We run aerial work crews for spraying, fire watch, inspection and delivery to places without roads. We need an unmanned single-rotor helicopter that a crew of two can bring on a trailer and fly from a small clearing.

1. Volume and cost: 40 a year. This is a middle-priced work machine.
2. Mass: 160 kg at take-off, of which 75 kg is payload and fuel together. Empty, it may weigh 85 kg.
3. Payload: our payload frames hang under the body on two rows of M6 bolts, 232 mm apart. In each row the bolts sit 25, 125 and 175 mm either side of the middle. A payload may be 500 mm long, 600 mm wide and 550 mm high, and must clear the ground.
4. Main rotor: 850 rpm, with 280 N m available at the rotor shaft for short peaks.
5. Flight time: 40 minutes of hover at full mass on its own fuel.
6. Weather: outdoor work in rain and dust, from -20 to 50 °C.
7. If the engine stops in flight, it must still come down under control.
8. Landing: a 3 g touchdown at full mass must leave no permanent bend. In a tail-low landing the tail rotor must not be the first thing to touch.
9. Clearing: the main rotor's circle may be 4.0 m across at most.
10. Trailer: with the main blades off, it must fit a bay 4.3 m long, 1.0 m wide and 1.65 m high. Two straps pull forward and down at the front with 200 N each; their hooks are 25 mm wide and 8 mm thick. Our own padded bar holds the rear.
11. Ground crew: it must take our 48 V ground supply. From outside, one person must be able to stop everything at once, and to lock the aircraft dead with a key.

---

**What 160 kg in the air asks for**

1. **Rotor size.** I take 3,635 mm. The disc is 10.4 m², so lifting 1,570 N takes 12.3 kW ideally and about 19 kW at a merit of 0.65. At 850 rpm (89 rad/s) that is 213 N m. A 3.0 m rotor would need 23 kW in hover, which leaves too little of a 28 kW engine. A 4.0 m rotor saves 1.1 kW ideally, but lengthens blades and boom and sits exactly on the brief's limit.

2. **Engine.** A bought liquid-cooled opposed twin gives 28 kW at 9,400 rpm and carries its own starter-generator. At 850 rpm and 95% efficiency that is 28,000 × 0.95 / 89 = 299 N m. It stands ahead of the mast to balance the tail.

**From 9,400 to 850 rpm in a narrow body**

3. **Two stages.** The ratio is 11.08. One belt stage with a 26-tooth pulley would need a 288-tooth partner, 733 mm across, in a body about 440 mm wide. Gears alone would tie a shaking engine rigidly to the gearbox. I use a toothed belt, 26 to 72, then spur gears, 20 to 80. The crankshaft stands upright, so no bevel gears are needed.

4. **Engine mounting.** The belt drives with 28.4 N m / 0.033 m = 860 N; with the tension of its slack side it pulls the engine aft with about 1.3 kN. A turnbuckle in the belt's plane takes that pull, so the four rubber mounts carry only weight and torque.

5. **Gears.** At 280 N m the pinion carries 70 N m, or 3.5 kN at its 20 mm pitch radius. Over a 25 mm face the contact stress is about 1,000 MPa. That calls for case-hardened, ground 16MnCr5.

6. **Engine failure.** Two sprag freewheels in the large pulley carry 2 × 85 N m against those 70. If the engine stops, the rotor turns on.

**Two blades that pull 20 kN each**

7. **Teetering head.** Separate flapping hinges would add bearings, and a rigid head would bend the mast. A seesaw hub needs one bolt. It tilts 9.5° each way against rubber rings, 1.5° more than full cyclic. The control balls lie on the teeter axis, 58 mm from the mast, so teetering does not change pitch.

8. **Blade retention.** A blade is estimated at 2.9 kg. Its pull is 2.9 kg × 0.9 m × 89² = 20.7 kN. A roller thrust bearing (69 kN static) passes it to a collar, and one M12 screw holds the collar to the hub. That is 20.7 kN / 84 mm² = 246 MPa before preload. The steel spindle takes the blade's bending.

9. **Blade construction.** Carbon blades would be lighter, but need moulds and hand lay-up with close control. I bond aluminium: an extruded 7075 nose spar, 0.5 mm skins and a foam core. The solid nose keeps the centre of mass near the quarter chord.

10. **Pitch control.** Three servos give 12 N m on 30 mm arms, or 400 N each. With an estimated 15 N m per blade, the worst servo sees about 350 N.

**A tail that outlives the engine**

11. **Electric tail rotor.** A shaft drive needs hangers and two angle gearboxes over 2.5 m. A motor needs three power leads and a signal lead. At 280 N m the tail must push 280 / 2.515 = 111 N. With an 815 mm propeller that takes 1.0 kW ideally and about 1.7 kW really; the motor is rated 2.5 kW. A 710 Wh battery keeps tail and servos alive when the generator stops.

12. **Boom.** An 80 × 1.5 mm tube lies in two saddles 380 mm apart. At the rear saddle the thrust bends it with 111 N × 1.945 m = 216 N m, or 30 MPa. A web under the saddles leads the side load into the frame.

13. **Tail guard.** It hangs about 68 mm lower than the propeller's tips.

**A frame that is cut, not moulded**

14. **Side plates.** Two 4 mm plates of 6061, 200 mm apart, carry gearbox, engine, boom, tanks and rails. A welded truss would need a jig and straightening. A load-bearing shell would have to be opened for every service.

15. **Legs.** A 550 mm payload sets their height; the belly's edge stands about 635 mm up beside it. At 3 g each leg takes 1,180 N, which the skid's pull turns into 1,260 N along the leg's 21° rake. At the brace, 184 mm inboard of the foot, this is 232 N m, or about 140 MPa in the drilled section, against some 240 MPa yield. The skids tie front and rear feet together. A solid plug fills each 30 × 3 mm tube where it is bent hardest.

**Heat, rain and wires**

16. **Cooling.** Four fans draw 0.56 m³/s through the radiator and blow it out at the nose, so electrics and intake lie in incoming air. An estimated 12.6 kW warms that air by about 20 K.

17. **Fuel.** Two side tanks and a header tank hold about 10 litres. They lie close to the mast, so trim hardly shifts as they empty.

18. **Wiring.** The 48 V loom runs on the left plate and most signals on the right. Motor leads run inside the boom. The tail controller has its own fuse and data bus. A lipped deck sheds rain, and the switching board has a gasketed cover. Stop button, keyed battery switch and ground socket sit in the right flank.

**Making, at 40 a year**

- Laser-cut sheet: side plates, trays, saddle web, fan panel, guard. These are flat outlines without bends.
- Laser-cut and folded sheet: deck, exhaust shields.
- Milled aluminium: gear case, lid, saddles, yokes, hub, grips, horns. Pockets have cutter-sized corners.
- Turned and ground steel: mast, spindles, collars, gears. All but the mast are case-hardened, and the gears are also hobbed.
- Sawn bar and tube: cross bars, bearers, legs, boom.
- Thermoformed ASA: shells, with draft and no undercuts. An injection mould for a 2 m shell would never pay.
- Printed PA12: formers, fin, battery case, board cover.
- Rotomoulded HDPE: tanks.
- Bought: engine, clutch, belt, bearings, freewheels, servos, tail motor and propeller, radiator, fans, battery, avionics.

**Assembly and service**

1. Build mast, gear, pinion, lid and tower outside the case, so press forces never pass through bearing balls. Then lower the train in.
2. Screw bars, saddles, gearbox and the load's heat shield to the right plate. Fit the engine, belt, tie and trays, then close with the left plate.
3. Fit yokes, legs and skids, then the finished boom.
4. Fit radiator, fans, battery, tanks and head.
5. Fit shells, then blades; track and balance.

The pulley's lower flange comes off for a belt change. Shells come off with the tanks shut. Each grip has a grease nipple.

**Check against the brief**

- Volume: the processes suit 40 a year. Price: not costed; parts and working hours must be priced before release.
- Empty mass 85 kg: missed. My estimate is 93 kg with metal blades, which leaves 67 kg of useful load, less what the changes below weigh. Will that do, or may lighter parts cost more?
- Payload: bolt pattern and ground clearance met, fit at the belly open. The bolt pattern is on the rails, and a 550 mm load under the belly's edge stands about 85 mm off the ground. But the rails lie about 93 mm above that edge, in an opening 312 mm wide. A frame that is wider at its bolts needs spacers, which aren't in the model yet. How wide are yours there? The exhaust pipe passes about 20 mm ahead of a 500 mm load, so a steel shield hangs between them, 9 mm from each. The pipe's end also points 10° ahead. Blown straight out to the side, gas that spreads by an estimated one in five would reach the load's front about 100 mm from the pipe; turned ahead, it passes the load's edge with about 25 mm to spare. Forward flight can still blow it back. A hot run must prove the shield, and until then the load's front must stand the heat.
- 850 rpm: met, 849 at rated engine speed.
- 280 N m: about 299 on a mild day if the battery carries the electrics during the peak. At 50 °C thinner air cuts it to about 267, so missed there. That needs an engine of 28 × 280 / 267 = 29.4 kW, and a tenth more in case the drive loses more than 5%: 32.3 kW, perhaps a heavier one.
- 40 minutes: to be tested. 7.4 kg at about 8.8 kg/h (22 kW at 0.4 kg/kWh) gives 50. Longer watches need a tank on the rails, for which there is no fuel connection yet.
- Weather: to be tested. At 50 °C the radiator sheds 13 kW with coolant at 100 °C, barely above need; 110 °C gives 16 kW. A stronger engine adds heat, so the radiator must be sized again with it. Rain, dust and a start at -20 °C need tests of their own.
- Engine stop: to be tested in flight. Yaw then depends on the battery.
- 3 g landing: to be drop-tested. The 140 MPa assume four evenly loaded legs; a touchdown on one skid must be calculated first.
- Tail-low landing: met by the guard, which touches at about 16° nose-up, the propeller only at about 18°.
- Rotor circle: met, 3.64 m against 4.0 m.
- Trailer: met, about 3.84 × 0.85 × 1.48 m with the hub fully tilted, in a bay of 4.3 × 1.0 × 1.65 m.
- Straps: met. The hooks pass through the eyes, which are 30 mm across inside. With 6 mm wire, a pull straight down would put about 80 MPa on the eyes' welds, against some 90 MPa yield, and a sideways pull would bend them. Their 10 mm wire cuts the stress to 80 × 0.6³ = 17 MPa, and sideways to 200 N × 34 mm / (2 × 98 mm³) = 35 MPa.
- Ground supply: met for voltage, 48 V on a 60 V socket. It carries 15 A; do your plug and current suit it?
- Key: met. If the key cut only the battery, a plugged-in ground lead would still feed the power unit. So the key switch has an auxiliary contact, which drops a contactor in the ground supply's input. The battery therefore charges only with the key turned on. A running engine still feeds the aircraft from its generator, so stop it before you turn the key off.
- Stop: missed. The button cuts engine, servos, tail drive, fans and coolant pump, but the rotor coasts, and the servos let go of its blades while it still turns. It also lies 1.0 m inside the rotor's circle, out of safe reach while the rotor turns. On the ground only, this button and a radio stop outside the circle must cut engine, tail drive, fans and pump and brake the rotor. The servos must hold the blades flat until it stands, and only then lose power. The brake's place, torque and heat have still to be worked out.

Three weak points stay open. Each blade hangs on one screw, so its preload must be checked. The screw also needs a positive lock, and the joint a fatigue test. The thrust bearing's 25 kN dynamic rating is only 1.2 times the pull, so it must be replaced by hours; a life sum and a bench run must set how many. At the teeter stop and full pitch, a blade tip clears the boom by only about 30 mm. A longer mast must widen that; measured blade bending sets how much.

**A rotor that can't be let loose yet**

The model that follows still lacks the rotor brake, the radio stop and the servos' late cut-off, the lock on the blade screws, the longer mast and the stronger engine. These hold up its release. So do the open sums and tests, and the empty mass, payload frames and ground plug until you have answered.

design.py (build123d, millimetres) builds the pieces and their assembly, and ends with product, the parts list, where each made piece names the folder of its shop programs. Its other words: bodies: what moves as one, the first standing still; joins: how the copies of a body hold; joints: a tree, each at 0 in the pose drawn; stops: copies that meet at the end of a range; loops: pins that close a linkage; couples: gears, screws, belts and cables; cables: drawn only; order: each copy with the way it comes from, and how far; show: about six seconds of the product at work; bends: pressed aside as the other moves; in_place: wound, tied or threaded where it sits; yearly: how many are made in a year; spec: the ratings, loads, sizes and flows of such a product; drives: what moves each axis; tools: tool points with their payload; balances: it walks, flies, swims or balances; tolerances: datums, sizes and fits that matter, by piece. Part 1 of 6:

FILE: design.py
import functools
import math
from bisect import bisect
from collections import namedtuple

from build123d import *

# The mast stands at x = 0, y = 0; x runs aft and y to starboard.

SIDES = (-1, 1)  # left, right
PITCH = {3: 0.5, 4: 0.7, 5: 0.8, 6: 1, 8: 1.25, 10: 1.5, 12: 1.75, 16: 2}
CLEARANCE = {3: 3.4, 4: 4.5, 5: 5.5, 6: 6.6, 8: 9, 10: 11, 12: 13}
LEAD_IN, PRESS, SLIP = 0.5, 0.02, 0.04  # chamfer at a fit; interference and play on the diameter
RING_PRESS = 0.012  # at a ball bearing: k5 on the shaft, N7 in the housing
BASE = (Align.CENTER, Align.CENTER, Align.MIN)
HANGING = (Align.CENTER, Align.CENTER, Align.MAX)


def sin(a):
    return math.sin(math.radians(a))


def cos(a):
    return math.cos(math.radians(a))


def tan(a):
    return math.tan(math.radians(a))


def polar(r, a):
    return r * cos(a), r * sin(a)


def facing(point, normal, x_dir=None):
    """A place whose z looks along the normal; screws and holes go in against it."""
    return Plane(origin=point, x_dir=x_dir, z_dir=normal).location


def way(place, direction):
    return (place * Pos(direction)).position - place.position


def profile(corners, plane=Plane.XY):
    """A face through corners (u, v); a third number is the corner's radius, or its chamfer if negative."""
    if sum(a[0] * b[1] - a[1] * b[0] for a, b in zip(corners, [*corners[1:], corners[0]])) < 0:
        corners = corners[::-1]
    points, turns = [Vector(c[0], c[1]) for c in corners], []
    for k, (p, corner) in enumerate(zip(points, corners)):
        size = corner[2] if len(corner) > 2 else 0
        a, b = (points[k - 1] - p).normalized(), (points[(k + 1) % len(points)] - p).normalized()
        half = a.get_angle(b) / 2
        back = size / tan(half) if size > 0 else -size
        turns.append((p + a * back, p + (a + b).normalized() * (size / sin(half) - size) if size > 0 else None, p + b * back))
    edges = []
    for (start, middle, end), following in zip(turns, [*turns[1:], turns[0]]):
        if (end - start).length > 1e-6:
            edges.append(Edge.make_line(start, end) if middle is None else Edge.make_three_point_arc(start, middle, end))
        if (following[0] - end).length > 1e-6:
            edges.append(Edge.make_line(end, following[0]))
    return plane * Face(Wire(edges))


def wrapped(circles, plane=Plane.XY):
    """The face within a band drawn round circles (u, v, radius), listed anticlockwise."""
    pairs = list(zip(circles, [*circles[1:], circles[0]]))
    normals = [math.degrees(math.atan2(b[1] - a[1], b[0] - a[0]) - math.acos((a[2] - b[2]) / math.dist(a[:2], b[:2]))) for a, b in pairs]
    on = lambda c, a: Vector(c[0], c[1]) + Vector(polar(c[2], a))
    edges = []
    for k, (a, b) in enumerate(pairs):
        if a[2]:
            edges.append(Edge.make_three_point_arc(on(a, normals[k - 1]), on(a, normals[k - 1] + (normals[k] - normals[k - 1]) % 360 / 2), on(a, normals[k])))
        edges.append(Edge.make_line(on(a, normals[k]), on(b, normals[k])))
    return plane * Face(Wire(edges))


def half_section(corners):
    """The half section (radius, z) of a turned piece."""
    return profile(corners, Plane.XZ)


def holes(d, depth, places, lead_in=0):
    with Locations(*places):
        Cylinder(d / 2, depth, align=HANGING, mode=Mode.SUBTRACT)
        if lead_in:
            Cone(d / 2, d / 2 + lead_in, lead_in, align=HANGING, mode=Mode.SUBTRACT)


def tapped(size, depth, places):
    """Blind threads, each with two pitches of tap drill below it."""
    holes(size, depth, places)
    holes(round(size - PITCH[size], 1), depth + 2 * PITCH[size], places)


def corners_of(length, width):
    return [(sx * length / 2, sy * width / 2) for sx in SIDES for sy in SIDES]


# ---------------------------------------------------------------- standard parts
CAP_HEADS = {3: (5.5, 2.5), 4: (7, 3), 5: (8.5, 4), 6: (10, 5), 8: (13, 6), 10: (16, 8), 12: (18, 10)}  # ISO 4762: head, key
BUTTON_HEADS = {4: (7.6, 2.2, 2.5), 5: (9.5, 2.75, 3), 6: (10.5, 3.3, 4), 8: (14, 4.4, 5)}  # ISO 7380: head, height, key
LOCK_NUTS = {4: (7, 5), 5: (8, 6.2), 6: (10, 7), 8: (13, 9.2), 10: (16, 11.4)}  # ISO 10511: across flats, height
SHOULDER_SCREWS = {10: (8, 13, 16, 7, 5), 12: (10, 16, 18, 8, 6)}  # ISO 7379: thread, its length, head, its height, key
WASHERS = {8: (8.4, 16, 1.6), 10: (10.5, 20, 2)}  # ISO 7089
BEARINGS = {"6004": (20, 42, 12, 27), "6005": (25, 47, 12, 32), "6205": (25, 52, 15, 33.6), "3206": (30, 62, 23.8, 42), "61812": (60, 78, 10, 66)}  # bore, outside, width, inner ring
JAM_NUT = 3


def hexagon(across_flats, plane):
    return profile([polar(across_flats / 2 / cos(30), 60 * k) for k in range(6)], plane)


@functools.cache
def make_cap_screw(d, length):
    head, key = CAP_HEADS[d]
    with BuildPart() as screw:
        revolve(half_section([(0, -length), (d / 2, -length, -0.1 * d), (d / 2, 0), (head / 2, 0), (head / 2, d, -0.08 * d), (0, d)]))
        extrude(hexagon(key, Plane.XY.offset(d)), -0.55 * d, mode=Mode.SUBTRACT)
    return screw.part


@functools.cache
def make_button_screw(d, length):
    head, height, key = BUTTON_HEADS[d]
    with BuildPart() as screw:
        revolve(half_section([(0, -length), (d / 2, -length, -0.1 * d), (d / 2, 0), (head / 2, 0), (head / 2, 0.15 * height), (0.36 * head, height, 0.5 * d), (0, height)]))
        extrude(hexagon(key, Plane.XY.offset(height)), -0.65 * height, mode=Mode.SUBTRACT)
    return screw.part


@functools.cache
def make_shoulder_screw(d, length):
    """Its shoulder is ground to f9."""
    (size, threaded, head, height, key), r = SHOULDER_SCREWS[d], (d - SLIP) / 2
    with BuildPart() as screw:
        revolve(half_section([(0, -length - threaded), (size / 2, -length - threaded, -0.1 * size), (size / 2, -length), (r, -length, -0.3), (r, 0), (head / 2, 0), (head / 2, height, -0.7), (0, height)]))
        extrude(hexagon(key, Plane.XY.offset(height)), -0.6 * height, mode=Mode.SUBTRACT)
    return screw.part


@functools.cache
def make_set_screw(d, length):
    with BuildPart() as screw:
        revolve(half_section([(0, -length), (d / 2, -length, -0.15 * d), (d / 2, 0, -0.08 * d), (0, 0)]))
        extrude(hexagon(d / 2, Plane.XY), -0.6 * d, mode=Mode.SUBTRACT)
    return screw.part


@functools.cache
def make_lock_nut(d):
    flats, height = LOCK_NUTS[d]
    with BuildPart() as nut:
        extrude(hexagon(flats, Plane.XY), 0.72 * height)
        Cylinder(0.48 * flats, height, align=BASE)
        Hole(d / 2)
    return nut.part


@functools.cache
def make_hexagon(d, flats, height):
    """A thin nut or a standoff."""
    with BuildPart() as nut:
        extrude(hexagon(flats, Plane.XY), height)
        Hole(d / 2)
    return nut.part


@functools.cache
def make_ring(bore, outside, height, edge=0, inner_edge=0):
    """A washer, bush or bearing ring that stands on z = 0."""
    with BuildPart() as ring:
        revolve(half_section([(bore / 2, 0, -inner_edge), (outside / 2, 0, -edge), (outside / 2, height, -edge), (bore / 2, height, -inner_edge)]))
    return ring.part


def make_inner_ring(number):
    bore, _, width, shoulder = BEARINGS[number]
    return make_ring(bore, shoulder, width, 0, 0.5)


def make_outer_ring(number):
    _, outside, width, shoulder = BEARINGS[number]
    return make_ring(shoulder + 0.1, outside, width, 0.3)


@functools.cache
def make_dowel(d, length):
    with BuildPart() as dowel:
        revolve(half_section([(0, 0), (d / 2, 0, -0.06 * d), (d / 2, length, -0.06 * d), (0, length)]))
    return dowel.part


@functools.cache
def make_spring_pin(d, length):
    """ISO 8752, as it sits in its hole."""
    with BuildPart() as pin:
        revolve(half_section([(0.3 * d, -length), (d / 2, -length, -0.1 * d), (d / 2, 0, -0.1 * d), (0.3 * d, 0)]), revolution_arc=345)
    return pin.part


def make_o_ring(bore, cord):
    with BuildPart() as ring:
        Torus((bore + cord) / 2, cord / 2)
    return ring.part


GREASE_NIPPLE_D = 6  # thread, major diameter
GREASE_NIPPLE_DEEP = 5.5  # length of the thread
GREASE_NIPPLE_AF = 7  # hexagon, across flats
GREASE_NIPPLE_BODY = 3  # height of the hexagon
GREASE_NIPPLE_ANGLE = 0  # the head's lean from the thread's axis
GREASE_NIPPLE_Z = 3  # height at which the head's axis leaves the thread's
GREASE_NIPPLE_OUT = 0  # along the head's axis to its foot
GREASE_NIPPLE_HEAD = 6.5  # diameter of the head's bead, which the coupler grips


def make_grease_nipple_nipple():
    lean = math.radians(GREASE_NIPPLE_ANGLE)
    along = (math.sin(lean), 0, math.cos(lean))
    with BuildPart() as nipple:
        Cylinder(GREASE_NIPPLE_D / 2, GREASE_NIPPLE_DEEP, align=(Align.CENTER, Align.CENTER, Align.MAX))
        chamfer(nipple.edges().group_by(Axis.Z)[0], 0.6)
        with BuildSketch():
            RegularPolygon(GREASE_NIPPLE_AF / 2, 6, major_radius=False, rotation=30)  # a flat faces +x
        extrude(amount=GREASE_NIPPLE_BODY)
        with BuildSketch(Plane(origin=(0, 0, GREASE_NIPPLE_Z), x_dir=(along[2], 0, -along[0]), z_dir=(0, -1, 0))):  # half the head
            f = GREASE_NIPPLE_OUT
            Polygon((0, 0), (3, 0), (3, f), (2.45, f + 1.4), (2.45, f + 2.8), (GREASE_NIPPLE_HEAD / 2, f + 3.8), (GREASE_NIPPLE_HEAD / 2, f + 4.9), (1.6, f + 7.5), (0, f + 7.5), align=None)
        revolve(axis=Axis((0, 0, GREASE_NIPPLE_Z), along))
        with Locations(Plane(origin=(0, 0, GREASE_NIPPLE_Z), x_dir=(along[2], 0, -along[0]), z_dir=along).offset(GREASE_NIPPLE_OUT + 7.5)):
            Cylinder(1, 1, mode=Mode.SUBTRACT)
            with Locations((0, 0, -0.9)):
                Sphere(0.9)  # the ball that closes it
        with Locations((0, 0, -GREASE_NIPPLE_DEEP)):
            Cylinder(1.25, GREASE_NIPPLE_DEEP + GREASE_NIPPLE_Z, align=(Align.CENTER, Align.CENTER, Align.MIN), mode=Mode.SUBTRACT)
    return nipple.part


def make_circlip(bore, outside, thickness):
    with BuildPart() as clip:
        revolve(profile([(bore / 2, 0), (outside / 2, 0), (outside / 2, thickness), (bore / 2, thickness)], Plane.XZ), revolution_arc=340)
    return clip.part


def make_shaft_seal(d, outside, width=7):
    """DIN 3760 A; the air side lies on z = 0."""
    r, room = d / 2, (outside - d) / 2
    case = [(0.93, 0), (1, 0.1), (1, 0.9), (0.93, 1), (0.76, 1), (0.72, 0.95), (0.72, 0.28)]
    lip = [(0.3, 0.28), (0.25, 0.42), (0.4, 0.6), (0.36, 0.88), (0.23, 0.95), (0, 0.72), (0.205, 0.28), (0.22, 0)]
    with BuildPart() as seal:
        revolve(half_section([*((r + a * room, b * width) for a, b in case), *((r + a * width, b * width) for a, b in lip)]))
    return seal.part


Key = namedtuple("Key", "width height length in_shaft in_hub square", defaults=[False])  # DIN 6885 A, or B with square ends


def make_key(key):
    with BuildPart() as bar:
        with BuildSketch():
            (Rectangle if key.square else SlotOverall)(key.length, key.width)
        extrude(amount=key.height)
    return bar.part


def key_seat(key, r, z):
    """Where a key lies in a shaft of this radius."""
    return facing((r - key.in_shaft, 0, z), (1, 0, 0), (0, 0, 1))


def shaft_keyway(key, r, z):
    with BuildSketch(Plane(key_seat(key, r, z))) as pocket:
        SlotOverall(key.length + key.width * key.square, key.width)
    return Solid.extrude(pocket.sketch.face(), (key.height, 0, 0))


def hub_keyway(key, r):
    """Runs right through a bore of this radius."""
    return Solid.make_box(r + key.in_hub, key.width + SLIP, 400, Plane((0, -(key.width + SLIP) / 2, -200)))


CLIP_BAND, CLIP_LINER, CLIP_BEND, CLIP_LEGS = (12, 0.8), (14.4, 1.5), 1.5, 1.8  # width and thickness; over both legs
CLIP_WRAP = {12: (5.9, 289), 18: (7.5, 297)}  # by the bundle's diameter: the rubber's straight run and its arc


def clip_axis(d):
    return d / 2 + CLIP_LINER[1] + CLIP_BAND[1]


def clip_screw(d):
    return d / 4 + 10.5


@functools.cache
def make_clip_band(d):
    """A P-clip that lies on z = 0 and holds a bundle along y."""
    (width, t), axis, end = CLIP_BAND, clip_axis(d), clip_screw(d) + 6
    r, bend, upper = axis - t / 2, CLIP_BEND + t / 2, CLIP_LEGS - t / 2
    fall = math.degrees(math.asin((axis - upper - bend) / (r + bend)))
    with BuildPart() as band:
        with BuildLine(Plane.XZ) as path:
            Line((end, t / 2), (0, t / 2))
            CenterArc((0, axis), r, -90, -270 - fall)
            CenterArc(((r + bend) * cos(fall), upper + bend), bend, 180 - fall, 90 + fall)
            Line(((r + bend) * cos(fall), upper), (end, upper))
        with BuildSketch(Plane((end, 0, t / 2), (0, 1, 0), (-1, 0, 0))):
            Rectangle(width, t)
        sweep(path=path.line)
        holes(5.3, CLIP_LEGS, [(clip_screw(d), 0, CLIP_LEGS)])
        fillet(band.edges().filter_by(Axis.Z).group_by(Axis.X)[-1], 0.4 * width)
    return band.part


@functools.cache
def make_clip_liner(d):
    (width, t), (wide, thick), (straight, arc) = CLIP_BAND, CLIP_LINER, CLIP_WRAP[d]
    with BuildPart() as liner:
        with BuildSketch(Plane.YZ) as channel:
            with Locations((0, thick / 2)):
                Rectangle(wide, thick + 2 * t)
            with Locations((0, t / 2)):
                Rectangle(width + 0.1, t + 0.1, mode=Mode.SUBTRACT)
            with Locations((0, -0.5)):
                Rectangle(width - 4, 1.2, mode=Mode.SUBTRACT)
        extrude(amount=straight)
        revolve(channel.sketch, Axis((0, 0, clip_axis(d)), (0, 1, 0)), arc)
        split(bisect_by=Plane.XY)
    return liner.part


# ---------------------------------------------------------------- landing gear
GEAR_X, WHEELBASE, TRACK = -8, 1224, 816
LEG_RAKE, LEG_SPLAY = 21, 16.5
LEG_D, LEG_WALL, LEG_LENGTH = 30, 3, 790  # from the foot's centre; the legs stay elastic to nearly 5 g at take-off mass
LEG_BOLTS, BRACE_AT = (720, 770), 648
PLUG_LENGTH, PLUG_HEAD, FOOT_SHOULDER, FOOT_FLAT, FOOT_SPOT = 190, 2, 22, 13.5, 14
SKID_D, SKID_WALL, SKID_TAIL, SKID_NOSE, SKID_BEND, SKID_RADIUS, SKID_TIP = 20, 2, 85, 40, 22, 300, 70
SKID_SEAT, SKID_HOLE = SKID_D + 0.3, 5.1  # room for the painted tube; the cross bolt fits closely, so that the skid can't turn
BRACE_D, BRACE_THREAD, BRACE_SHORT, BRACE_OVER = 14, 10, 18, 3  # its shoulders stop short of the legs' axes, its studs pass them
HOOK_WIRE, HOOK_RADIUS, HOOK_AT, HOOK_LEG = 10, 20, 52, 14
YOKE_FACE, YOKE_THICK, YOKE_SEAT = 12, 20, (18, 4)
YOKE_BEAM, YOKE_BOLTS, YOKE_EAR = (730, 760), (787, 827), 22
HANGER_BOLTS, HANGER_THICK = [(-9, 745), (9, 745)], 22
# each pair of legs lies in a plane: x across the aircraft, y up the rake, z towards the yoke
LEG_PLANES = [Pos(GEAR_X, 0, LEG_D / 2) * Rot(0, 0, turn) * facing((-WHEELBASE / 2, 0, 0), (cos(LEG_RAKE), 0, -sin(LEG_RAKE)), (0, 1, 0)) for turn in (0, 180)]
LEGS_IN_PLANE = [Pos(s * TRACK / 2, 0, 0) * Rot(0, 0, s * LEG_SPLAY) * Rot(-90, 0, 0) for s in SIDES]
LEGS = [plane * leg for plane in LEG_PLANES for leg in LEGS_IN_PLANE]
FEET = [facing(leg.position, axis, (aft - axis * axis.dot(aft)).normalized())
        for leg, aft in zip(LEGS, [Vector(s, 0, 0) for s in (1, 1, -1, -1)]) for axis in [way(leg, (0, 0, 1))]]
SKID_ANGLE = math.degrees(math.acos(sin(LEG_RAKE) * cos(LEG_SPLAY)))  # between a leg and its skid
SKIDS = [Plane(foot.position, (1, 0, 0), Vector(1, 0, 0).cross(way(foot, (0, 1, 0)))).location for foot in FEET[:2]]
BRACE_V, BRACE_HALF = BRACE_AT * cos(LEG_SPLAY), TRACK / 2 - BRACE_AT * sin(LEG_SPLAY)


def on_leg(along, beside):
    return TRACK / 2 - along * sin(LEG_SPLAY) + beside * cos(LEG_SPLAY), along * cos(LEG_SPLAY) + beside * sin(LEG_SPLAY)


def brace_hole(side, z):
    """Where the brace goes into a leg or its plug, on the inner side."""
    return facing((0, 0, z), (-side * cos(LEG_SPLAY), 0, sin(LEG_SPLAY))) * Pos(0, 0, BRACE_SHORT)


def leg(side):
    with BuildPart() as tube:
        with BuildSketch(Plane.XY.offset(FOOT_SHOULDER)):
            Circle(LEG_D / 2)
            Circle(LEG_D / 2 - LEG_WALL, mode=Mode.SUBTRACT)
        extrude(amount=LEG_LENGTH - PLUG_HEAD - FOOT_SHOULDER)
        holes(CLEARANCE[8], LEG_D / 2, [facing((0, -LEG_D / 2, z), (0, -1, 0)) for z in LEG_BOLTS])
        holes(BRACE_THREAD + 0.5, BRACE_SHORT, [brace_hole(side, BRACE_AT)])
    return tube.part


def make_left_leg():
    return leg(-1)


def make_right_leg():
    return leg(1)


SPIGOT_R = LEG_D / 2 - LEG_WALL - 0.1
LEG_PLUG = [(0, -PLUG_LENGTH), (SPIGOT_R, -PLUG_LENGTH, -1), (SPIGOT_R, -PLUG_HEAD), (LEG_D / 2, -PLUG_HEAD), (LEG_D / 2, 0, -0.8), (0, 0)]
FOOT = [(0, -LEG_D / 2), (LEG_D / 2, -LEG_D / 2, LEG_D / 2), (LEG_D / 2, FOOT_SHOULDER), (SPIGOT_R, FOOT_SHOULDER), (SPIGOT_R, 50, -1), (9, 50), (9, 24), (0, 24)]
PLUG_SOCKET, PLUG_THREAD = brace_hole(-1, BRACE_AT - LEG_LENGTH), BRACE_SHORT + BRACE_OVER + 2
PLUG_BOLTS = [facing((0, -LEG_D / 2, z - LEG_LENGTH), (0, -1, 0)) for z in LEG_BOLTS]


def make_leg_plug():
    """Fills the leg from its top to below the brace, where it is bent hardest, and takes the bolts and the brace's stud."""
    with BuildPart() as plug:
        revolve(half_section(LEG_PLUG))
        holes(8, LEG_D, PLUG_BOLTS)
        tapped(BRACE_THREAD, PLUG_THREAD, [PLUG_SOCKET])
    return plug.part


def make_foot():
    with BuildPart() as foot:
        revolve(half_section(FOOT))
        holes(SKID_SEAT, 60, [facing((0, 0, 0), (sin(SKID_ANGLE), 0, cos(SKID_ANGLE))) * Pos(0, 0, 30)])
        holes(FOOT_SPOT, 5, [facing((0, s * (FOOT_FLAT + 5), 0), (0, s, 0)) for s in SIDES])
        holes(SKID_HOLE, LEG_D, [facing((0, LEG_D / 2, 0), (0, 1, 0))])
    return foot.part


def make_hook():
    """The tie-down eye at a front foot."""
    with BuildPart() as hook:
        with BuildLine(Plane.XZ):
            Line((0, -HOOK_RADIUS), (-HOOK_LEG, -HOOK_RADIUS))
            ThreePointArc((-HOOK_LEG, -HOOK_RADIUS), (-HOOK_LEG - HOOK_RADIUS, 0), (-HOOK_LEG, HOOK_RADIUS))
            Line((-HOOK_LEG, HOOK_RADIUS), (0, HOOK_RADIUS))
        with BuildSketch(Plane((0, 0, -HOOK_RADIUS), z_dir=(-1, 0, 0))):
            Circle(HOOK_WIRE / 2)
        sweep()
    return hook.part


SKID_BEND_END = Vector(-SKID_NOSE - SKID_RADIUS * sin(SKID_BEND), 0, SKID_RADIUS * (1 - cos(SKID_BEND)))
SKID_ENDS = [facing((WHEELBASE + SKID_TAIL, 0, 0), (1, 0, 0)), facing(SKID_BEND_END, (-cos(SKID_BEND), 0, sin(SKID_BEND))) * Pos(0, 0, SKID_TIP)]


def make_skid():
    with BuildPart() as skid:
        with BuildLine():
            Line(SKID_ENDS[0].position, (-SKID_NOSE, 0, 0))
            TangentArc((-SKID_NOSE, 0, 0), SKID_BEND_END, tangent=(-1, 0, 0))
            Line(SKID_BEND_END, SKID_ENDS[1].position)
        with BuildSketch(Plane(SKID_ENDS[0])):
            Circle(SKID_D / 2)
            Circle(SKID_D / 2 - SKID_WALL, mode=Mode.SUBTRACT)
        sweep()
        holes(SKID_HOLE, SKID_D, [facing((x, SKID_D / 2, 0), (0, 1, 0)) for x in (0, WHEELBASE)])
    return skid.part


def make_skid_plug():
    r = SKID_D / 2 - SKID_WALL + 0.2  # the rubber is squeezed in the tube
    with BuildPart() as plug:
        revolve(half_section([(r - 2, -12), (r, -12, -0.6), (r, 0), (SKID_D / 2, 0), (SKID_D / 2, 4, 3), (0, 4), (0, 0), (r - 2, 0)]))
    return plug.part


BRACE_END, BRACE_SHOULDER, BRACE_RELIEF = round(BRACE_HALF + BRACE_OVER), round(BRACE_HALF - BRACE_SHORT), (3.9, 3)
BRACE_TIP = [(BRACE_D / 2, BRACE_SHOULDER, -LEAD_IN), (BRACE_RELIEF[0], BRACE_SHOULDER), (BRACE_RELIEF[0], BRACE_SHOULDER + BRACE_RELIEF[1]),
             (BRACE_THREAD / 2, BRACE_SHOULDER + BRACE_RELIEF[1]), (BRACE_THREAD / 2, BRACE_END, -1), (0, BRACE_END)]
BRACE = [*((c[0], -c[1], *c[2:]) for c in BRACE_TIP[::-1]), *BRACE_TIP]


def make_brace():
    """A tie rod; a leg is screwed on to each end before the pair goes to its yoke."""
    with BuildPart() as brace:
        revolve(half_section(BRACE))
    return brace.part


def make_brace_hanger():
    top = HANGER_BOLTS[0][1] - BRACE_V
    with BuildPart() as hanger:
        extrude(wrapped([(0, 0, 13), (9, top, 8), (-9, top, 8)], Plane.XY.offset(YOKE_FACE)), -HANGER_THICK)
        with BuildSketch(Plane.XY.offset(YOKE_FACE)):
            with Locations((0, top / 2 + 2)):
                SlotOverall(top - 32, 16, rotation=90)
        extrude(amount=-HANGER_THICK, mode=Mode.SUBTRACT)
        holes(BRACE_D + 0.4, 40, [facing((20, 0, 0), (1, 0, 0))])
        holes(CLEARANCE[5], HANGER_THICK, [(u, top, YOKE_FACE) for u, _ in HANGER_BOLTS])
    return hanger.part


YOKE_BACK = YOKE_FACE + YOKE_THICK
YOKE_LEG_HOLES = [leg * facing((0, -YOKE_BACK, z), (0, -1, 0)) for leg in LEGS_IN_PLANE for z in LEG_BOLTS]


def yoke_end_holes():
    return [facing((s * PLATE_Y, v, YOKE_FACE + YOKE_THICK / 2), (s, 0, 0)) for s in SIDES for v in YOKE_BOLTS]


def make_yoke():
    (low, high), top, (first, last) = YOKE_BEAM, YOKE_BOLTS[1] + 13, LEG_BOLTS
    right = [(PLATE_Y + 10, low, 40), (*on_leg(first - 16, -16), 6), (*on_leg(first - 16, 16), 6), (*on_leg(last + 16, 16), 6), (PLATE_Y, high, 5.5),
             (PLATE_Y, top, 3), (PLATE_Y - YOKE_EAR - 4, top, 8), (PLATE_Y - YOKE_EAR - 4, high, 16)]
    with BuildPart() as yoke:
        extrude(profile([*right, *((-u, v, r) for u, v, r in right[::-1])], Plane.XY.offset(YOKE_FACE)), YOKE_THICK)
        with Locations(*(leg * Pos(0, -YOKE_FACE, first) for leg in LEGS_IN_PLANE)):
            Box(YOKE_SEAT[0], 2 * YOKE_SEAT[1], 200, mode=Mode.SUBTRACT)
        holes(CLEARANCE[8], YOKE_THICK, YOKE_LEG_HOLES)
        holes(5, YOKE_THICK, [(u, v, YOKE_BACK) for u, v in HANGER_BOLTS])
        tapped(8, 19, yoke_end_holes())
    return yoke.part


# ---------------------------------------------------------------- skin
WALL = 2.3
SEAM = 0.3  # each half stops this far from the centre plane
DRAFT = 3.0
BOOM_JOINT_X, BOOM_END_X = 1200, 2290
# station, keel, crown, half-width at the shoulder and at the bilge, shoulder width and height, bilge radius
BODY_ROWS = [
    (-935, 868, 945, 184, 180, 30, 30, 22),
    (-850, 836, 998, 188, 182, 32, 32, 22),
    (-700, 748, 1072, 196, 185, 38, 42, 24),
    (-620, 712, 1112, 201, 186, 44, 54, 26),
    (-530, 696, 1154, 206, 187, 54, 70, 26),
    (-400, 679, 1197, 213, 187, 74, 100, 26),
    (-250, 662, 1231, 219, 187, 92, 126, 26),
    (-80, 642, 1240, 222, 186, 96, 136, 26),
    (100, 630, 1229, 220, 183, 98, 136, 26),
    (300, 628, 1198, 208, 174, 104, 132, 28),
    (440, 654, 1170, 194, 163, 114, 126, 28),
    (560, 676, 1150, 176, 144, 118, 120, 32),
    (690, 765, 1134, 152, 106, 112, 114, 38),
    (900, 806, 1117, 118, 72, 96, 106, 38),
    (1080, 850, 1104, 92, 54, 76, 92, 34),
    (1230, 882, 1095, 75, 44, 64, 82, 29),
]
BOOM_ROWS = [
    (1180, 872, 1098, 79, 47, 68, 88, 30),
    (1300, 894, 1092, 73, 43, 54, 54, 28),
    (1600, 927, 1082, 64, 40, 44, 46, 26),
    (1900, 945, 1076, 55, 38, 28, 30, 24),
    (2120, 962, 1076, 49, 37, 16, 16, 22),
    (2230, 970, 1074, 45, 35, 14, 14, 22),
    (2305, 988, 1064, 35, 32, 14, 14, 20),
]
# top fairing and the deck behind it: station, crown, half-width of the crown, how far it has sunk back into the body
RIDGE_ROWS = [(-390, 1188, 72, 0), (-320, 1224, 76, 0), (-250, 1252, 80, 0), (-160, 1279, 86, 0), (-50, 1294, 90, 0), (70, 1292, 91, 0), (165, 1280, 91, 0), (190, 1271, 92, 0),
              (238, 1228, 106, 0), (266, 1218, 106, 0), (380, 1215, 95, 0), (470, 1213, 92, 0), (516, 1211, 91, 0), (568, 1208, 90, 1), (576, 1208, 90, 1)]
RIDGE_STATIONS = [*range(-390, 130, 40), *range(130, 290, 16), *range(290, 470, 30), 470, 490, *range(504, 577, 8)]
RIDGE_LEAN, RIDGE_EDGE, RIDGE_FOOT = 28, 13, 16
NOSE_TIP, NOSE_LEAN, NOSE_EDGE = (-917, 955), 25, 14
# side vents: the rim's corners front top, rear top, rear bottom, front bottom; the deepest point of the ramp; the slot's ends (x, z) and width
VENTS = [([(-603, -201, 1006), (-448, -206, 961), (-412, -190, 760), (-650, -190, 806)], (-440, -173, 870), ((-482, 936), (-462, 824), 30)),
         ([(-376, -205, 931), (-298, -205, 906), (-269, -189, 735), (-342, -190, 749)], (-290, -179, 820), ((-321, 892), (-303, 785), 20)),
         ([(-218, -204, 870), (-126, -202, 833), (-104, -188, 703), (-180, -189, 717)], (-120, -176, 770), ((-151, 818), (-141, 754), 24))]
VENT_LEANS, RECESS_EDGE, RIM_EDGE = (22, 28, 45), 5.5, 8
GILLS = [((446, -180, 903), (508, -160, 755)), ((522, -172, 942), (578, -151, 820))]
GILL_WIDTH, GILL_DEPTH, GILL_SLOT = 50, 11, 28
SCOOP_X, SCOOP_Y, SCOOP_Z, SCOOP_HALF, SCOOP_LEANS, SCOOP_CORNER = 48, 183, 1098, 50, (35, 22), 36
FILLER_Y, FILLER_HOLE = 178, 44
NOTCH_CORNER, NOTCH_SLOT = (-428, -38, 1160), ((-462, -60), (-446, -132), 22)
WINDOW_X, WINDOW_HALF, WINDOW_CORNER = (-846, -530), 157, 10
MAST_HOLE = 150
DECK_HOLES = [(366, 54, 50), (462, 54, 50), (296, 50, 24)]  # x, y, diameter
BELLY_HALF = 156
BELLY = [(-812, 168), (-640, 168), (-560, 160), (-200, BELLY_HALF), (370, BELLY_HALF), (500, 122)]  # the open underside
CHIN_NOTCH = [(-846, 863), (-775, 856), (-600, 704), (-846, 704)]
LEG_NOTCH, NOTCH_FLOOR = 58, 136
SOFT_WASHER, WASHER_SQUEEZE = (5.2, 14, 1.5), 0.25
POST_GAP = WALL + SOFT_WASHER[2] - WASHER_SQUEEZE
SHELL_SCREWS = [(-368, 1054), (-368, 798), (0, 760), (384, 772), (560, 1056), (1180, 1020)]
SHELL_DATUM, SHELL_SLOT, JOINT_GAP = 3, 10.6, 2.2  # one screw places a shell; slots at the others and a gap at the boom let it grow and shrink on the frame
NOSE_SCREW = (-834, 30)  # x, y, under the nose
SWITCH_Z, SWITCH_HOLES = 913, {"stop": (-766, 44), "ground supply": (-716, 32), "arming": (-665, 32)}  # x, diameter; in the right flank
SEAM_COVER, SEAM_COVERS_X, SEAM_SINK = (12, 3), [(272, 506), (116, 166)], 0.4  # on the deck and behind the mast


def row_at(rows, x):
    """The row at any station, on curves that pass through the given rows and never overshoot them."""
    rates = [[(v - u) / (b[0] - a[0]) for u, v in zip(a, b)] for a, b in zip(rows, rows[1:])]
    slopes = [rates[0], *([2 * p * q / (p + q) if p * q > 0 else 0 for p, q in zip(a, b)] for a, b in zip(rates, rates[1:])), rates[-1]]
    k = min(bisect([r[0] for r in rows], x), len(rows) - 1) - 1
    h = rows[k + 1][0] - rows[k][0]
    t = (x - rows[k][0]) / h
    return [(1 + 2 * t) * (1 - t) ** 2 * a + t * (1 - t) ** 2 * h * p + t * t * (3 - 2 * t) * b + t * t * (t - 1) * h * q
            for a, b, p, q in zip(rows[k], rows[k + 1], slopes[k], slopes[k + 1])]


def stations(rows, step):
    count = round((rows[-1][0] - rows[0][0]) / step)
    return [row_at(rows, rows[0][0] + (rows[-1][0] - rows[0][0]) * i / count) for i in range(count + 1)]


def faired(polygon, per_span=3):
    """Points on the quadratic spline that a control polygon of (y, z) guides."""
    mids = [polygon[0], *(((a[0] + b[0]) / 2, (a[1] + b[1]) / 2) for a, b in zip(polygon[1:-2], polygon[2:-1])), polygon[-1]]
    return [tuple((1 - t) ** 2 * a[i] + 2 * t * (1 - t) * c[i] + t * t * b[i] for i in (0, 1))
            for a, c, b in zip(mids, polygon[1:-1], mids[1:]) for t in (k / per_span for k in range(per_span))] + [polygon[-1]]


def hull_section(x, keel, crown, shoulder, bilge, ry, rz, rb, per_span=3):
    """The left half of a station, from the crown round to the keel."""
    drop = lambda y: y * tan(DRAFT)
    top, side = crown - drop(shoulder), crown - drop(shoulder) - rz - keel - drop(bilge) - rb
    flat, floor = shoulder - ry, bilge - rb
    polygon = [(-6, crown + drop(6)), (0.45 * flat, crown - drop(0.45 * flat)), (0.85 * flat, crown - drop(0.85 * flat)),
               (shoulder - 0.58 * ry, crown - drop(shoulder - 0.58 * ry)), (shoulder, top - 0.58 * rz), (shoulder, top - rz - 0.15 * side),
               (shoulder - 0.35 * (shoulder - bilge), top - rz - 0.55 * side), (bilge + 0.12 * (shoulder - bilge), top - rz - 0.92 * side),
               (bilge, keel + drop(bilge) + 0.58 * rb), (bilge - 0.58 * rb, keel + drop(bilge - 0.58 * rb)),
               (0.85 * floor, keel + drop(0.85 * floor)), (0.45 * floor, keel + drop(0.45 * floor)), (-6, keel - drop(6))]
    return [Vector(x, -y, z) for y, z in faired(polygon, per_span)]


def flank_y(x, z, rows=BODY_ROWS):
    """How far the flank stands from the centre plane."""
    return row_at([(p.Z, -p.Y) for p in hull_section(*row_at(rows, x), 12)[::-1]], z)[1]


def flank_seat(x, z, side):
    """A place on the body's flank that looks out of it."""
    aft, up = (flank_y(x + 4, z) - flank_y(x - 4, z)) / 8, (flank_y(x, z + 4) - flank_y(x, z - 4)) / 8
    return facing((x, side * flank_y(x, z), z), (-aft, side, -up))


def keel_seat(x, side, y):
    """A place on the body's underside that looks out of it."""
    keel = lambda station: row_at(BODY_ROWS, station)[1]
    return facing((x, side * y, keel(x) + y * tan(DRAFT)), ((keel(x + 4) - keel(x - 4)) / 8, side * tan(DRAFT), -1))


def ridge_section(x, crown, half, sunk):
    """The left half of a station of the top fairing: a crown, a leaning flank and a foot that flares into the body."""
    shoulder = [(-p.Y, p.Z) for p in hull_section(*row_at(BODY_ROWS, x), 12)[:40]]
    skin = lambda y: row_at(shoulder, max(y, shoulder[0][0]))[1]
    top = lambda y: crown - y * tan(DRAFT + 0.5)
    fall = 0
    for _ in range(8):
        fall = top(half) - skin(half + fall * tan(RIDGE_LEAN)) - 1.2
    fall, low = math.hypot(max(fall, 0), 11), min(fall - 4, 0)
    flank = lambda down: (half + down * tan(RIDGE_LEAN), top(half) - down)
    e, (y, z) = RIDGE_EDGE * fall / (fall + RIDGE_EDGE), flank(fall)
    toe = (y + RIDGE_FOOT, min(z, skin(y + RIDGE_FOOT) + low / 2) - 3)
    polygon = [*((v, top(v)) for v in (-8, 0.5 * half, half - 2 * RIDGE_EDGE, half - 0.5 * RIDGE_EDGE)),
               flank(0.45 * e), flank(fall / 2), flank(fall - 0.45 * e), ((2 * y + toe[0]) / 3, (2 * z + toe[1]) / 3), toe, (toe[0] + 2, toe[1] - 12)]
    return [Vector(x, -v, w - sunk * max(w - skin(v) + 1.2, 0)) for v, w in faired(polygon)]


def lofted(grid, inset, heel=False):
    """A solid through the stations of a grid, its surface moved in by the inset."""
    wires = []
    for i, row in enumerate(grid):
        before, after, points = grid[max(i - 1, 0)], grid[min(i + 1, len(grid) - 1)], []
        for k, p in enumerate(row):
            a, b = p - row[max(k - 1, 0)], row[min(k + 1, len(row) - 1)] - p
            along = (a * b.length ** 2 + b * a.length ** 2 if a.length and b.length else a + b).normalized()
            inward, run = Vector(0, -along.Z, along.Y), after[k] - before[k]
            points.append(p + inward * inset * math.hypot(1, run.dot(inward) / run.X))
        corners = [points[-1], *([Vector(p.X, points[0].Y, points[-1].Z - 10)] if heel else []), points[0]]
        wires.append(Wire([Edge.make_spline(points, parameters=list(range(len(points)))), *(Edge.make_line(a, b) for a, b in zip(corners, corners[1:]))]))
    return Solid.make_loft(wires)


def behind(point, normal, inset):
    """A plane through a point, moved in by the inset; what lies on its normal's side is cut away."""
    normal = Vector(normal).normalized()
    return Plane(Vector(point) - normal * inset, z_dir=normal)


def cutter(faces, inset, radius):
    """A convex body within the given planes (point, outward normal), grown by the inset, with round edges."""
    body = Solid.make_box(900, 900, 900, Plane(Vector(faces[0][0]) - Vector(450, 450, 450)))
    for point, normal in faces:
        body = body.split(behind(point, normal, -inset), Keep.BOTTOM)
    return body.fillet(radius + inset, body.edges())


def round_end(body, plane, radius):
    end = body.faces().filter_by(plane)[0]
    return body.fillet(radius, [end.edges().sort_by(SortBy.LENGTH)[-1]])


@functools.cache
def hull(inset):
    """The left half of the body, solid, with its vents, gills and filler scoop."""
    nose = behind((NOSE_TIP[0], 0, NOSE_TIP[1]), (-cos(NOSE_LEAN), -tan(DRAFT + 0.5), -sin(NOSE_LEAN)), inset)
    body = round_end(lofted([hull_section(*r) for r in stations(BODY_ROWS, 55)], inset).split(nose, Keep.BOTTOM), nose, NOSE_EDGE - inset)
    return recessed(body, [*(vent(rim, deep, inset) for rim, deep, _ in VENTS), *(gill(*g, inset) for g in GILLS), scoop(inset)], inset)


def vent(rim, deep, inset):
    a, b, c, d = map(Vector, rim)
    walls = [(p, Vector(p.Z - q.Z, 0, q.X - p.X).normalized() + Vector(0, tan(lean), 0)) for p, q, lean in zip((a, b, c), (b, c, d), VENT_LEANS)]
    return cutter([*walls, (a, (Vector(deep) - a).cross(d - a)), ((a.X, -240, a.Z), (0, -1, 0)), (d - Vector(60, 0, 0), (-1, 0, 0))], inset, RECESS_EDGE)


def gill(top, bottom, inset):
    top, bottom = Vector(top), Vector(bottom)
    along = (bottom - top).normalized()
    out = Vector(0.13, -1, -0.08)
    floor = Plane((top + bottom) / 2, x_dir=along, z_dir=out - along * out.dot(along)).offset(-GILL_DEPTH - inset)
    with BuildPart() as recess:
        for rise in (0, 40):
            with BuildSketch(floor.offset(rise)):
                SlotCenterToCenter((bottom - top).length, GILL_WIDTH + 2 * ((rise - GILL_DEPTH - inset) * tan(40) + inset / cos(40)))
        loft(ruled=True)
        fillet(recess.faces().filter_by(floor).sort_by(SortBy.AREA)[0].edges(), RECESS_EDGE + inset)
    return recess.part.solid()


def scoop(inset):
    """The funnel over a filler cap."""
    x, y, z, (front, rear) = SCOOP_X, -SCOOP_Y, SCOOP_Z, SCOOP_LEANS
    body = Solid.make_box(600, 160, 160, Plane((x - 300, y - 100, z - 10)))
    for point, normal in (((x - SCOOP_HALF, y, z), (-1, 0.15, -tan(front))), ((x + SCOOP_HALF, y, z), (1, 0.15, -tan(rear))), ((x, y + 32, z), (0, 1, 0))):
        body = body.split(behind(point, normal, -inset), Keep.BOTTOM)
    body = body.fillet(SCOOP_CORNER + inset, body.faces().sort_by(Axis.Y)[-1].edges().sort_by(Axis.Z)[1:3])
    body = body.split(behind((x, y, z), (0, tan(DRAFT + 0.5), -1), -inset), Keep.BOTTOM)
    return body.fillet(RECESS_EDGE + inset, body.faces().sort_by(Axis.Z)[0].edges().sort_by(Axis.Y)[1:])


def notch(inset):
    """The step over the engine's air intake."""
    x, y, z = NOTCH_CORNER
    return cutter([(NOTCH_CORNER, (0, 0.1, -1)), (NOTCH_CORNER, (1, 0.2, -0.6)), (NOTCH_CORNER, (0, 1, -0.2)),
                   ((x, -260, z), (0, -1, 0)), ((x, y, z + 70), (0, 0, 1)), ((x - 130, y, z), (-1, 0, 0))], inset, RECESS_EDGE)


def recessed(body, recesses, inset):
    """Sinks recesses into a body and rounds their rims."""
    sunk = body.cut(*recesses)
    skin = sunk.faces().sort_by(SortBy.AREA)[-1]
    return sunk.fillet(RIM_EDGE - inset, [e for e in skin.edges() if any(r.is_inside(e @ 0.5, 0.05) for r in recesses)])


@functools.cache
def sculpted_body(inset, intake):
    if intake:
        return recessed(sculpted_body(inset, False), [notch(inset)], inset)
    return hull(inset).fuse(lofted([ridge_section(*row_at(RIDGE_ROWS, x)) for x in RIDGE_STATIONS], inset, heel=True))


def vent_slots():
    """Outlines (x, z) that are routed through a shell's flank."""
    return [slot_face(*slot) for *_, slot in VENTS] + [slot_face((a[0] - 2, a[2]), (b[0] - 2, b[2]), GILL_SLOT) for a, b in GILLS]


def screw_slots():
    """Outlines (x, z) that are routed through a shell's flank for its screws."""
    half = (SHELL_SLOT - CLEARANCE[6]) / 2
    return [slot_face((x - half, z), (x + half, z), CLEARANCE[6]) for k, (x, z) in enumerate(SHELL_SCREWS) if k != SHELL_DATUM]


def round_screw_holes(side):
    return [flank_seat(*SHELL_SCREWS[SHELL_DATUM], side), keel_seat(NOSE_SCREW[0], side, NOSE_SCREW[1])]


def switch_holes(side):
    return [(d, facing((x, side * (flank_y(x, SWITCH_Z) + 3), SWITCH_Z), (0, side, 0))) for x, d in SWITCH_HOLES.values()]


def edge_notches():
    """Outlines (x, z) that are routed out of a shell's lower edge, for the chin and the legs."""
    with BuildSketch() as chin:
        Polygon(*CHIN_NOTCH[::-1], align=None)
        fillet(chin.vertices(), 12)
    ends = [[(plane * Pos(0, YOKE_BEAM[1] - down, 9)).position for down in (8, 100)] for plane in LEG_PLANES]
    return [chin.sketch.face(), *(slot_face((a.X, a.Z), (b.X, b.Z), LEG_NOTCH) for a, b in ends)]


def slot_face(a, b, width):
    with BuildSketch() as s:
        with Locations(((a[0] + b[0]) / 2, (a[1] + b[1]) / 2)):
            SlotCenterToCenter(math.dist(a, b), width, rotation=math.degrees(math.atan2(b[1] - a[1], b[0] - a[0])))
    return s.sketch.face()


def top_openings(intake):
    """Outlines (x, y) that are routed through a left shell's crown."""
    with BuildSketch() as s:
        with Locations((sum(WINDOW_X) / 2, 0)):
            RectangleRounded(WINDOW_X[1] - WINDOW_X[0], 2 * WINDOW_HALF, WINDOW_CORNER)
        Circle(MAST_HOLE / 2)
        for x, y, d in DECK_HOLES:
            with Locations((x, -y)):
                Circle(d / 2)
    return [*s.sketch.faces(), *([slot_face(*NOTCH_SLOT)] if intake else [])]


def belly_opening():
    with BuildSketch() as s:
        Polygon(*((x, -y) for x, y in BELLY), *BELLY[::-1], align=None)
        fillet(s.vertices(), 20)
    return s.sketch.face()


@functools.cache
def body_shell(intake):
    room = sculpted_body(WALL, intake)
    with BuildPart() as shell:
        add(sculpted_body(0, intake))
        add(room, mode=Mode.SUBTRACT)
        split(bisect_by=Plane.XZ.offset(SEAM))
        split(bisect_by=Plane.YZ.offset(BOOM_JOINT_X - JOINT_GAP), keep=Keep.BOTTOM)
        extrude([Plane.XZ.offset(110) * f for f in vent_slots()], 120, dir=(0, -1, 0), mode=Mode.SUBTRACT)
        extrude([Plane.XZ.offset(NOTCH_FLOOR) * f for f in edge_notches()], 100, dir=(0, -1, 0), mode=Mode.SUBTRACT)
        extrude([Plane.XY.offset(960) * f for f in top_openings(intake)], 350, dir=(0, 0, 1), mode=Mode.SUBTRACT)
        extrude(Plane.XY.offset(600) * belly_opening(), 270, dir=(0, 0, 1), mode=Mode.SUBTRACT)
        holes(FILLER_HOLE, 20, [(SCOOP_X, -FILLER_Y, SCOOP_Z + 10)])
        extrude([Plane.XZ.offset(60) * f for f in screw_slots()], 170, dir=(0, -1, 0), mode=Mode.SUBTRACT)
        holes(CLEARANCE[6], 10, [seat * Pos(0, 0, 4) for seat in round_screw_holes(-1)])
        for d, place in [] if intake else switch_holes(-1):
            holes(d, 10, [place])
    return shell.part


@functools.cache
def boom_body(inset):
    return lofted([hull_section(*r) for r in stations(BOOM_ROWS, 50)], inset)


@functools.cache
def boom_shell():
    room = boom_body(WALL)
    with BuildPart() as shell:
        add(boom_body(0))
        split(bisect_by=Plane.XZ.offset(SEAM))
        split(bisect_by=Plane.YZ.offset(BOOM_JOINT_X + 0.3))
        split(bisect_by=Plane.YZ.offset(BOOM_END_X), keep=Keep.BOTTOM)
        add(room, mode=Mode.SUBTRACT)
    return shell.part


def make_left_shell():
    return body_shell(True)


def make_right_shell():
    with BuildPart() as shell:
        add(mirror(body_shell(False), Plane.XZ, mode=Mode.PRIVATE))
    return shell.part


def seam_cover_place(k):
    a, b = (Vector(x, 0, row_at(RIDGE_ROWS, x)[1] - SEAM_SINK) for x in SEAM_COVERS_X[k])
    return facing((a + b) / 2, (b - a).cross(Vector(0, 1, 0)), b - a)


def make_seam_cover(k):
    """Bonded to the left shell; it laps the right one."""
    with BuildPart() as cover:
        with BuildSketch():
            RectangleRounded(SEAM_COVERS_X[k][1] - SEAM_COVERS_X[k][0], SEAM_COVER[0], 3)
        extrude(amount=SEAM_COVER[1])
    return cover.part


def make_left_boom_fairing():
    return boom_shell()


def make_right_boom_fairing():
    with BuildPart() as shell:
        add(mirror(boom_shell(), Plane.XZ, mode=Mode.PRIVATE))
    return shell.part


# ---------------------------------------------------------------- main gearbox
# heights are measured from the joint between case and lid
GEARBOX = Location((0, 0, 1056))
PLATE_Y, PLATE = 100, 4  # the side plates' inner faces, and their thickness
MODULE, PINION_TEETH, GEAR_TEETH, BACKLASH = 2, 20, 80, 0.08
PINION_X = -MODULE * (PINION_TEETH + GEAR_TEETH) / 2
PINION = GEARBOX * Pos(PINION_X, 0, 0)
GEAR_Z, GEAR_HUB_Z, GEAR_HUB_TOP, GEAR_HOLES, PINION_Z = (-34, -9), -45, 9, (6, 49, 40), (-36, -7)  # holes: count, radius, diameter
CASE_ROOM, CASE_WALL, CASE_RIM, CASE_FLOOR, CASE_FLANGE = (85, 29), 4, 7, -49, 12
EAR_OUT, EAR_R, EAR_BLEND = 11, 7, 8.5
CASE_BOLTS = [*(polar(CASE_ROOM[0] + EAR_OUT, a) for a in (0, 55, 115, -115, -55)), *((PINION_X + x, y) for x, y in (polar(CASE_ROOM[1] + EAR_OUT, a) for a in (120, -120)))]
CASE_DOWELS = [polar(CASE_ROOM[0] + EAR_OUT, 28), (PINION_X - CASE_ROOM[1] - EAR_OUT, 0)]
CORD, CORD_GROOVE, CORD_OUT = 2, (2.8, 1.5), 3.5
LID_LENGTH, LID, LID_BOLTS = 300, 12, (-130, -20, 60, 130)
FILLER, PICKUP, DRAIN, OIL_SENSOR, DRAIN_Z = (0, 70), (0, -66), (55, -13), (55, 13), -62
SIGHT_AZIMUTH, SIGHT_FACE, SIGHT_HALF, SIGHT_Z, SIGHT_THREAD = -27, 95, 14, -32, 16  # the oil stands at the middle of the glass
SIGHT = Rot(0, 0, SIGHT_AZIMUTH) * facing((SIGHT_FACE, 0, SIGHT_Z), (1, 0, 0))
MAST_D, MAST_BORE, MAST_NECK, HUB_Z = 30, 14, 28, 344
FOOT_BEARING_Z, MAST_BEARING_Z, PINION_BEARINGS_Z, PINION_SEAL_Z, END_FLOAT = -62, 90.2, (-64, -5), -75, 0.3
TOWER_R, TOWER_FLANGE, TOWER_TOP, TOWER_CAP = 41, (56, 8), 116, 10
TOWER_BOLTS, CAP_BOLTS = [[polar(r, 30 + 60 * k) for k in range(6)] for r in (48, 36)]

GEAR_KEY, GEAR_KEY_Z, GEAR_KEY_TURNS = Key(8, 7, 50, 4, 3.3), (GEAR_HUB_Z + GEAR_HUB_TOP) / 2, (0, 180)  # 106 MPa at 300 N m, if the shrink fit took none of it
FREEWHEEL, SEAL_SLEEVE, TOWER_PRESS = (25, 52, 15), (25, 30, 20), 0.03  # the tower still grips its bearing when warm
FREEWHEEL_Z = PINION_BEARINGS_Z[0] - SEAL_SLEEVE[2] - 2 * FREEWHEEL[2]
STUB_KEY, PULLEY_KEY, FREEWHEEL_PRESS = Key(8, 5, 28, 3.1, 2, True), Key(6, 4, 28, 2, 2.1), 0.05  # as a CSK25PP takes them; the pulley still grips at 70 C
DAMPER, DAMPER_GAP, DAMPER_SEAT, HUB_HALF = (50, 12), 11, 5, (64, 29.8, 24)
MAST_TOP, MAST_SHOULDER, TEETER_BOLT = HUB_Z + HUB_HALF[2] + DAMPER_GAP, HUB_Z - HUB_HALF[2] - DAMPER_GAP - DAMPER_SEAT, (12, 60)
GEAR_SEAT_R, JOURNAL_R, SLIDE_R, MAST_THREAD = (MAST_D + RING_PRESS) / 2, (25 + RING_PRESS) / 2, (MAST_D - SLIP) / 2, 18
MAST = [(MAST_BORE / 2, FOOT_BEARING_Z + 0.5), (JOURNAL_R, FOOT_BEARING_Z + 0.5, -0.8), (JOURNAL_R, FOOT_BEARING_Z + 12), (GEAR_SEAT_R, FOOT_BEARING_Z + 12, -LEAD_IN),
        (GEAR_SEAT_R, GEAR_HUB_Z - 1.6), (14.3, GEAR_HUB_Z - 1.6), (14.3, GEAR_HUB_Z), (GEAR_SEAT_R, GEAR_HUB_Z), (GEAR_SEAT_R, GEAR_HUB_TOP, 0.4), (18, GEAR_HUB_TOP, -LEAD_IN),
        (18, MAST_BEARING_Z, -LEAD_IN), (GEAR_SEAT_R, MAST_BEARING_Z, 0.4), (GEAR_SEAT_R, TOWER_TOP), (SLIDE_R, TOWER_TOP + 1), (SLIDE_R, MAST_SHOULDER),
        (MAST_NECK / 2, MAST_SHOULDER), (MAST_NECK / 2, MAST_TOP, -LEAD_IN), (MAST_BORE / 2, MAST_TOP)]
GEAR_TIP_R, PINION_TIP_R = (MODULE * (teeth / 2 + 1) for teeth in (GEAR_TEETH, PINION_TEETH))
GEAR_BORE_R, TOWER_SEAT_R = (MAST_D - PRESS) / 2, (BEARINGS["3206"][1] - TOWER_PRESS) / 2
GEAR_BLANK = [(GEAR_BORE_R, GEAR_HUB_Z, -LEAD_IN), (25, GEAR_HUB_Z, -1), (25, GEAR_Z[0], 2), (GEAR_TIP_R, GEAR_Z[0]), (GEAR_TIP_R, GEAR_Z[1]), (25, GEAR_Z[1], 2),
              (25, GEAR_HUB_TOP, -1), (GEAR_BORE_R, GEAR_HUB_TOP, -0.8)]
ROOT_RADIUS = 0.5
STUB_R, FREEWHEEL_MIDDLE, FREEWHEEL_TOP = (20 + RING_PRESS) / 2, FREEWHEEL_Z + FREEWHEEL[2], FREEWHEEL_Z + 2 * FREEWHEEL[2]
PINION_BLANK = [(0, FREEWHEEL_Z + 0.5), (JOURNAL_R, FREEWHEEL_Z + 0.5, -LEAD_IN), (JOURNAL_R, CASE_FLOOR, ROOT_RADIUS), (15.5, CASE_FLOOR),
                (15.5, PINION_Z[0], 1), (PINION_TIP_R, PINION_Z[0]), (PINION_TIP_R, PINION_Z[1]), (13, PINION_Z[1], 1), (13, PINION_BEARINGS_Z[1]), (STUB_R, PINION_BEARINGS_Z[1], ROOT_RADIUS),
                (STUB_R, PINION_BEARINGS_Z[1] + 11.5, -LEAD_IN), (0, PINION_BEARINGS_Z[1] + 11.5)]
TOWER = [(TOWER_R - 4, LID - 4), (TOWER_R - SLIP / 2, LID - 4, -LEAD_IN), (TOWER_R - SLIP / 2, LID), (TOWER_FLANGE[0], LID), (TOWER_FLANGE[0], LID + TOWER_FLANGE[1], -LEAD_IN),
         (TOWER_R, LID + TOWER_FLANGE[1], 1.2), (TOWER_R, TOWER_TOP, -LEAD_IN), (TOWER_SEAT_R, TOWER_TOP, -LEAD_IN), (TOWER_SEAT_R, MAST_BEARING_Z), (27, MAST_BEARING_Z), (27, MAST_BEARING_Z - 6),
         (TOWER_R - 4, MAST_BEARING_Z - 12, 3)]
CAP_TOP, CAP_SPIGOT = TOWER_TOP + TOWER_CAP, MAST_BEARING_Z + BEARINGS["3206"][2]
BEARING_CAP = [(27, CAP_SPIGOT), (TOWER_SEAT_R - SLIP / 2, CAP_SPIGOT, -0.3), (TOWER_SEAT_R - SLIP / 2, TOWER_TOP), (TOWER_R, TOWER_TOP), (TOWER_R, CAP_TOP, -LEAD_IN), (23.5, CAP_TOP, -LEAD_IN),
               (23.5, CAP_TOP - 7.3), (19, CAP_TOP - 7.3), (19, TOWER_TOP), (27, TOWER_TOP)]


def tooth_outline(teeth, z):
    """Involute teeth of 20 degrees, 2.25 modules deep, with a gap on the x axis."""
    pitch = MODULE * teeth / 2
    base, root, tip = pitch * cos(20), pitch - 1.25 * MODULE, pitch + MODULE
    involute = lambda r: math.degrees(math.sqrt(max((r / base) ** 2 - 1, 0)) - math.acos(min(base / r, 1)))
    half = lambda r: 90 / teeth + math.degrees(BACKLASH / 2 / pitch) - involute(pitch) + involute(r)
    start = max(base, pitch - 0.95 * MODULE)
    flank = [(root + 0.1 * MODULE, 0.68 * half(start)), *((r, half(r)) for r in (start + (tip - start) * (k / 5) ** 1.5 for k in range(6)))]
    gap = [*((r, -a) for r, a in flank[::-1]), (root, 0), *flank]
    edges = []
    for turn in (360 * k / teeth for k in range(teeth)):
        edges.append(Edge.make_spline([Vector(*polar(r, turn + a), z) for r, a in gap]))
        edges.append(Edge.make_three_point_arc(*((*polar(tip, turn + a), z) for a in (half(tip), 180 / teeth, 360 / teeth - half(tip)))))
    return Face(Wire(edges))
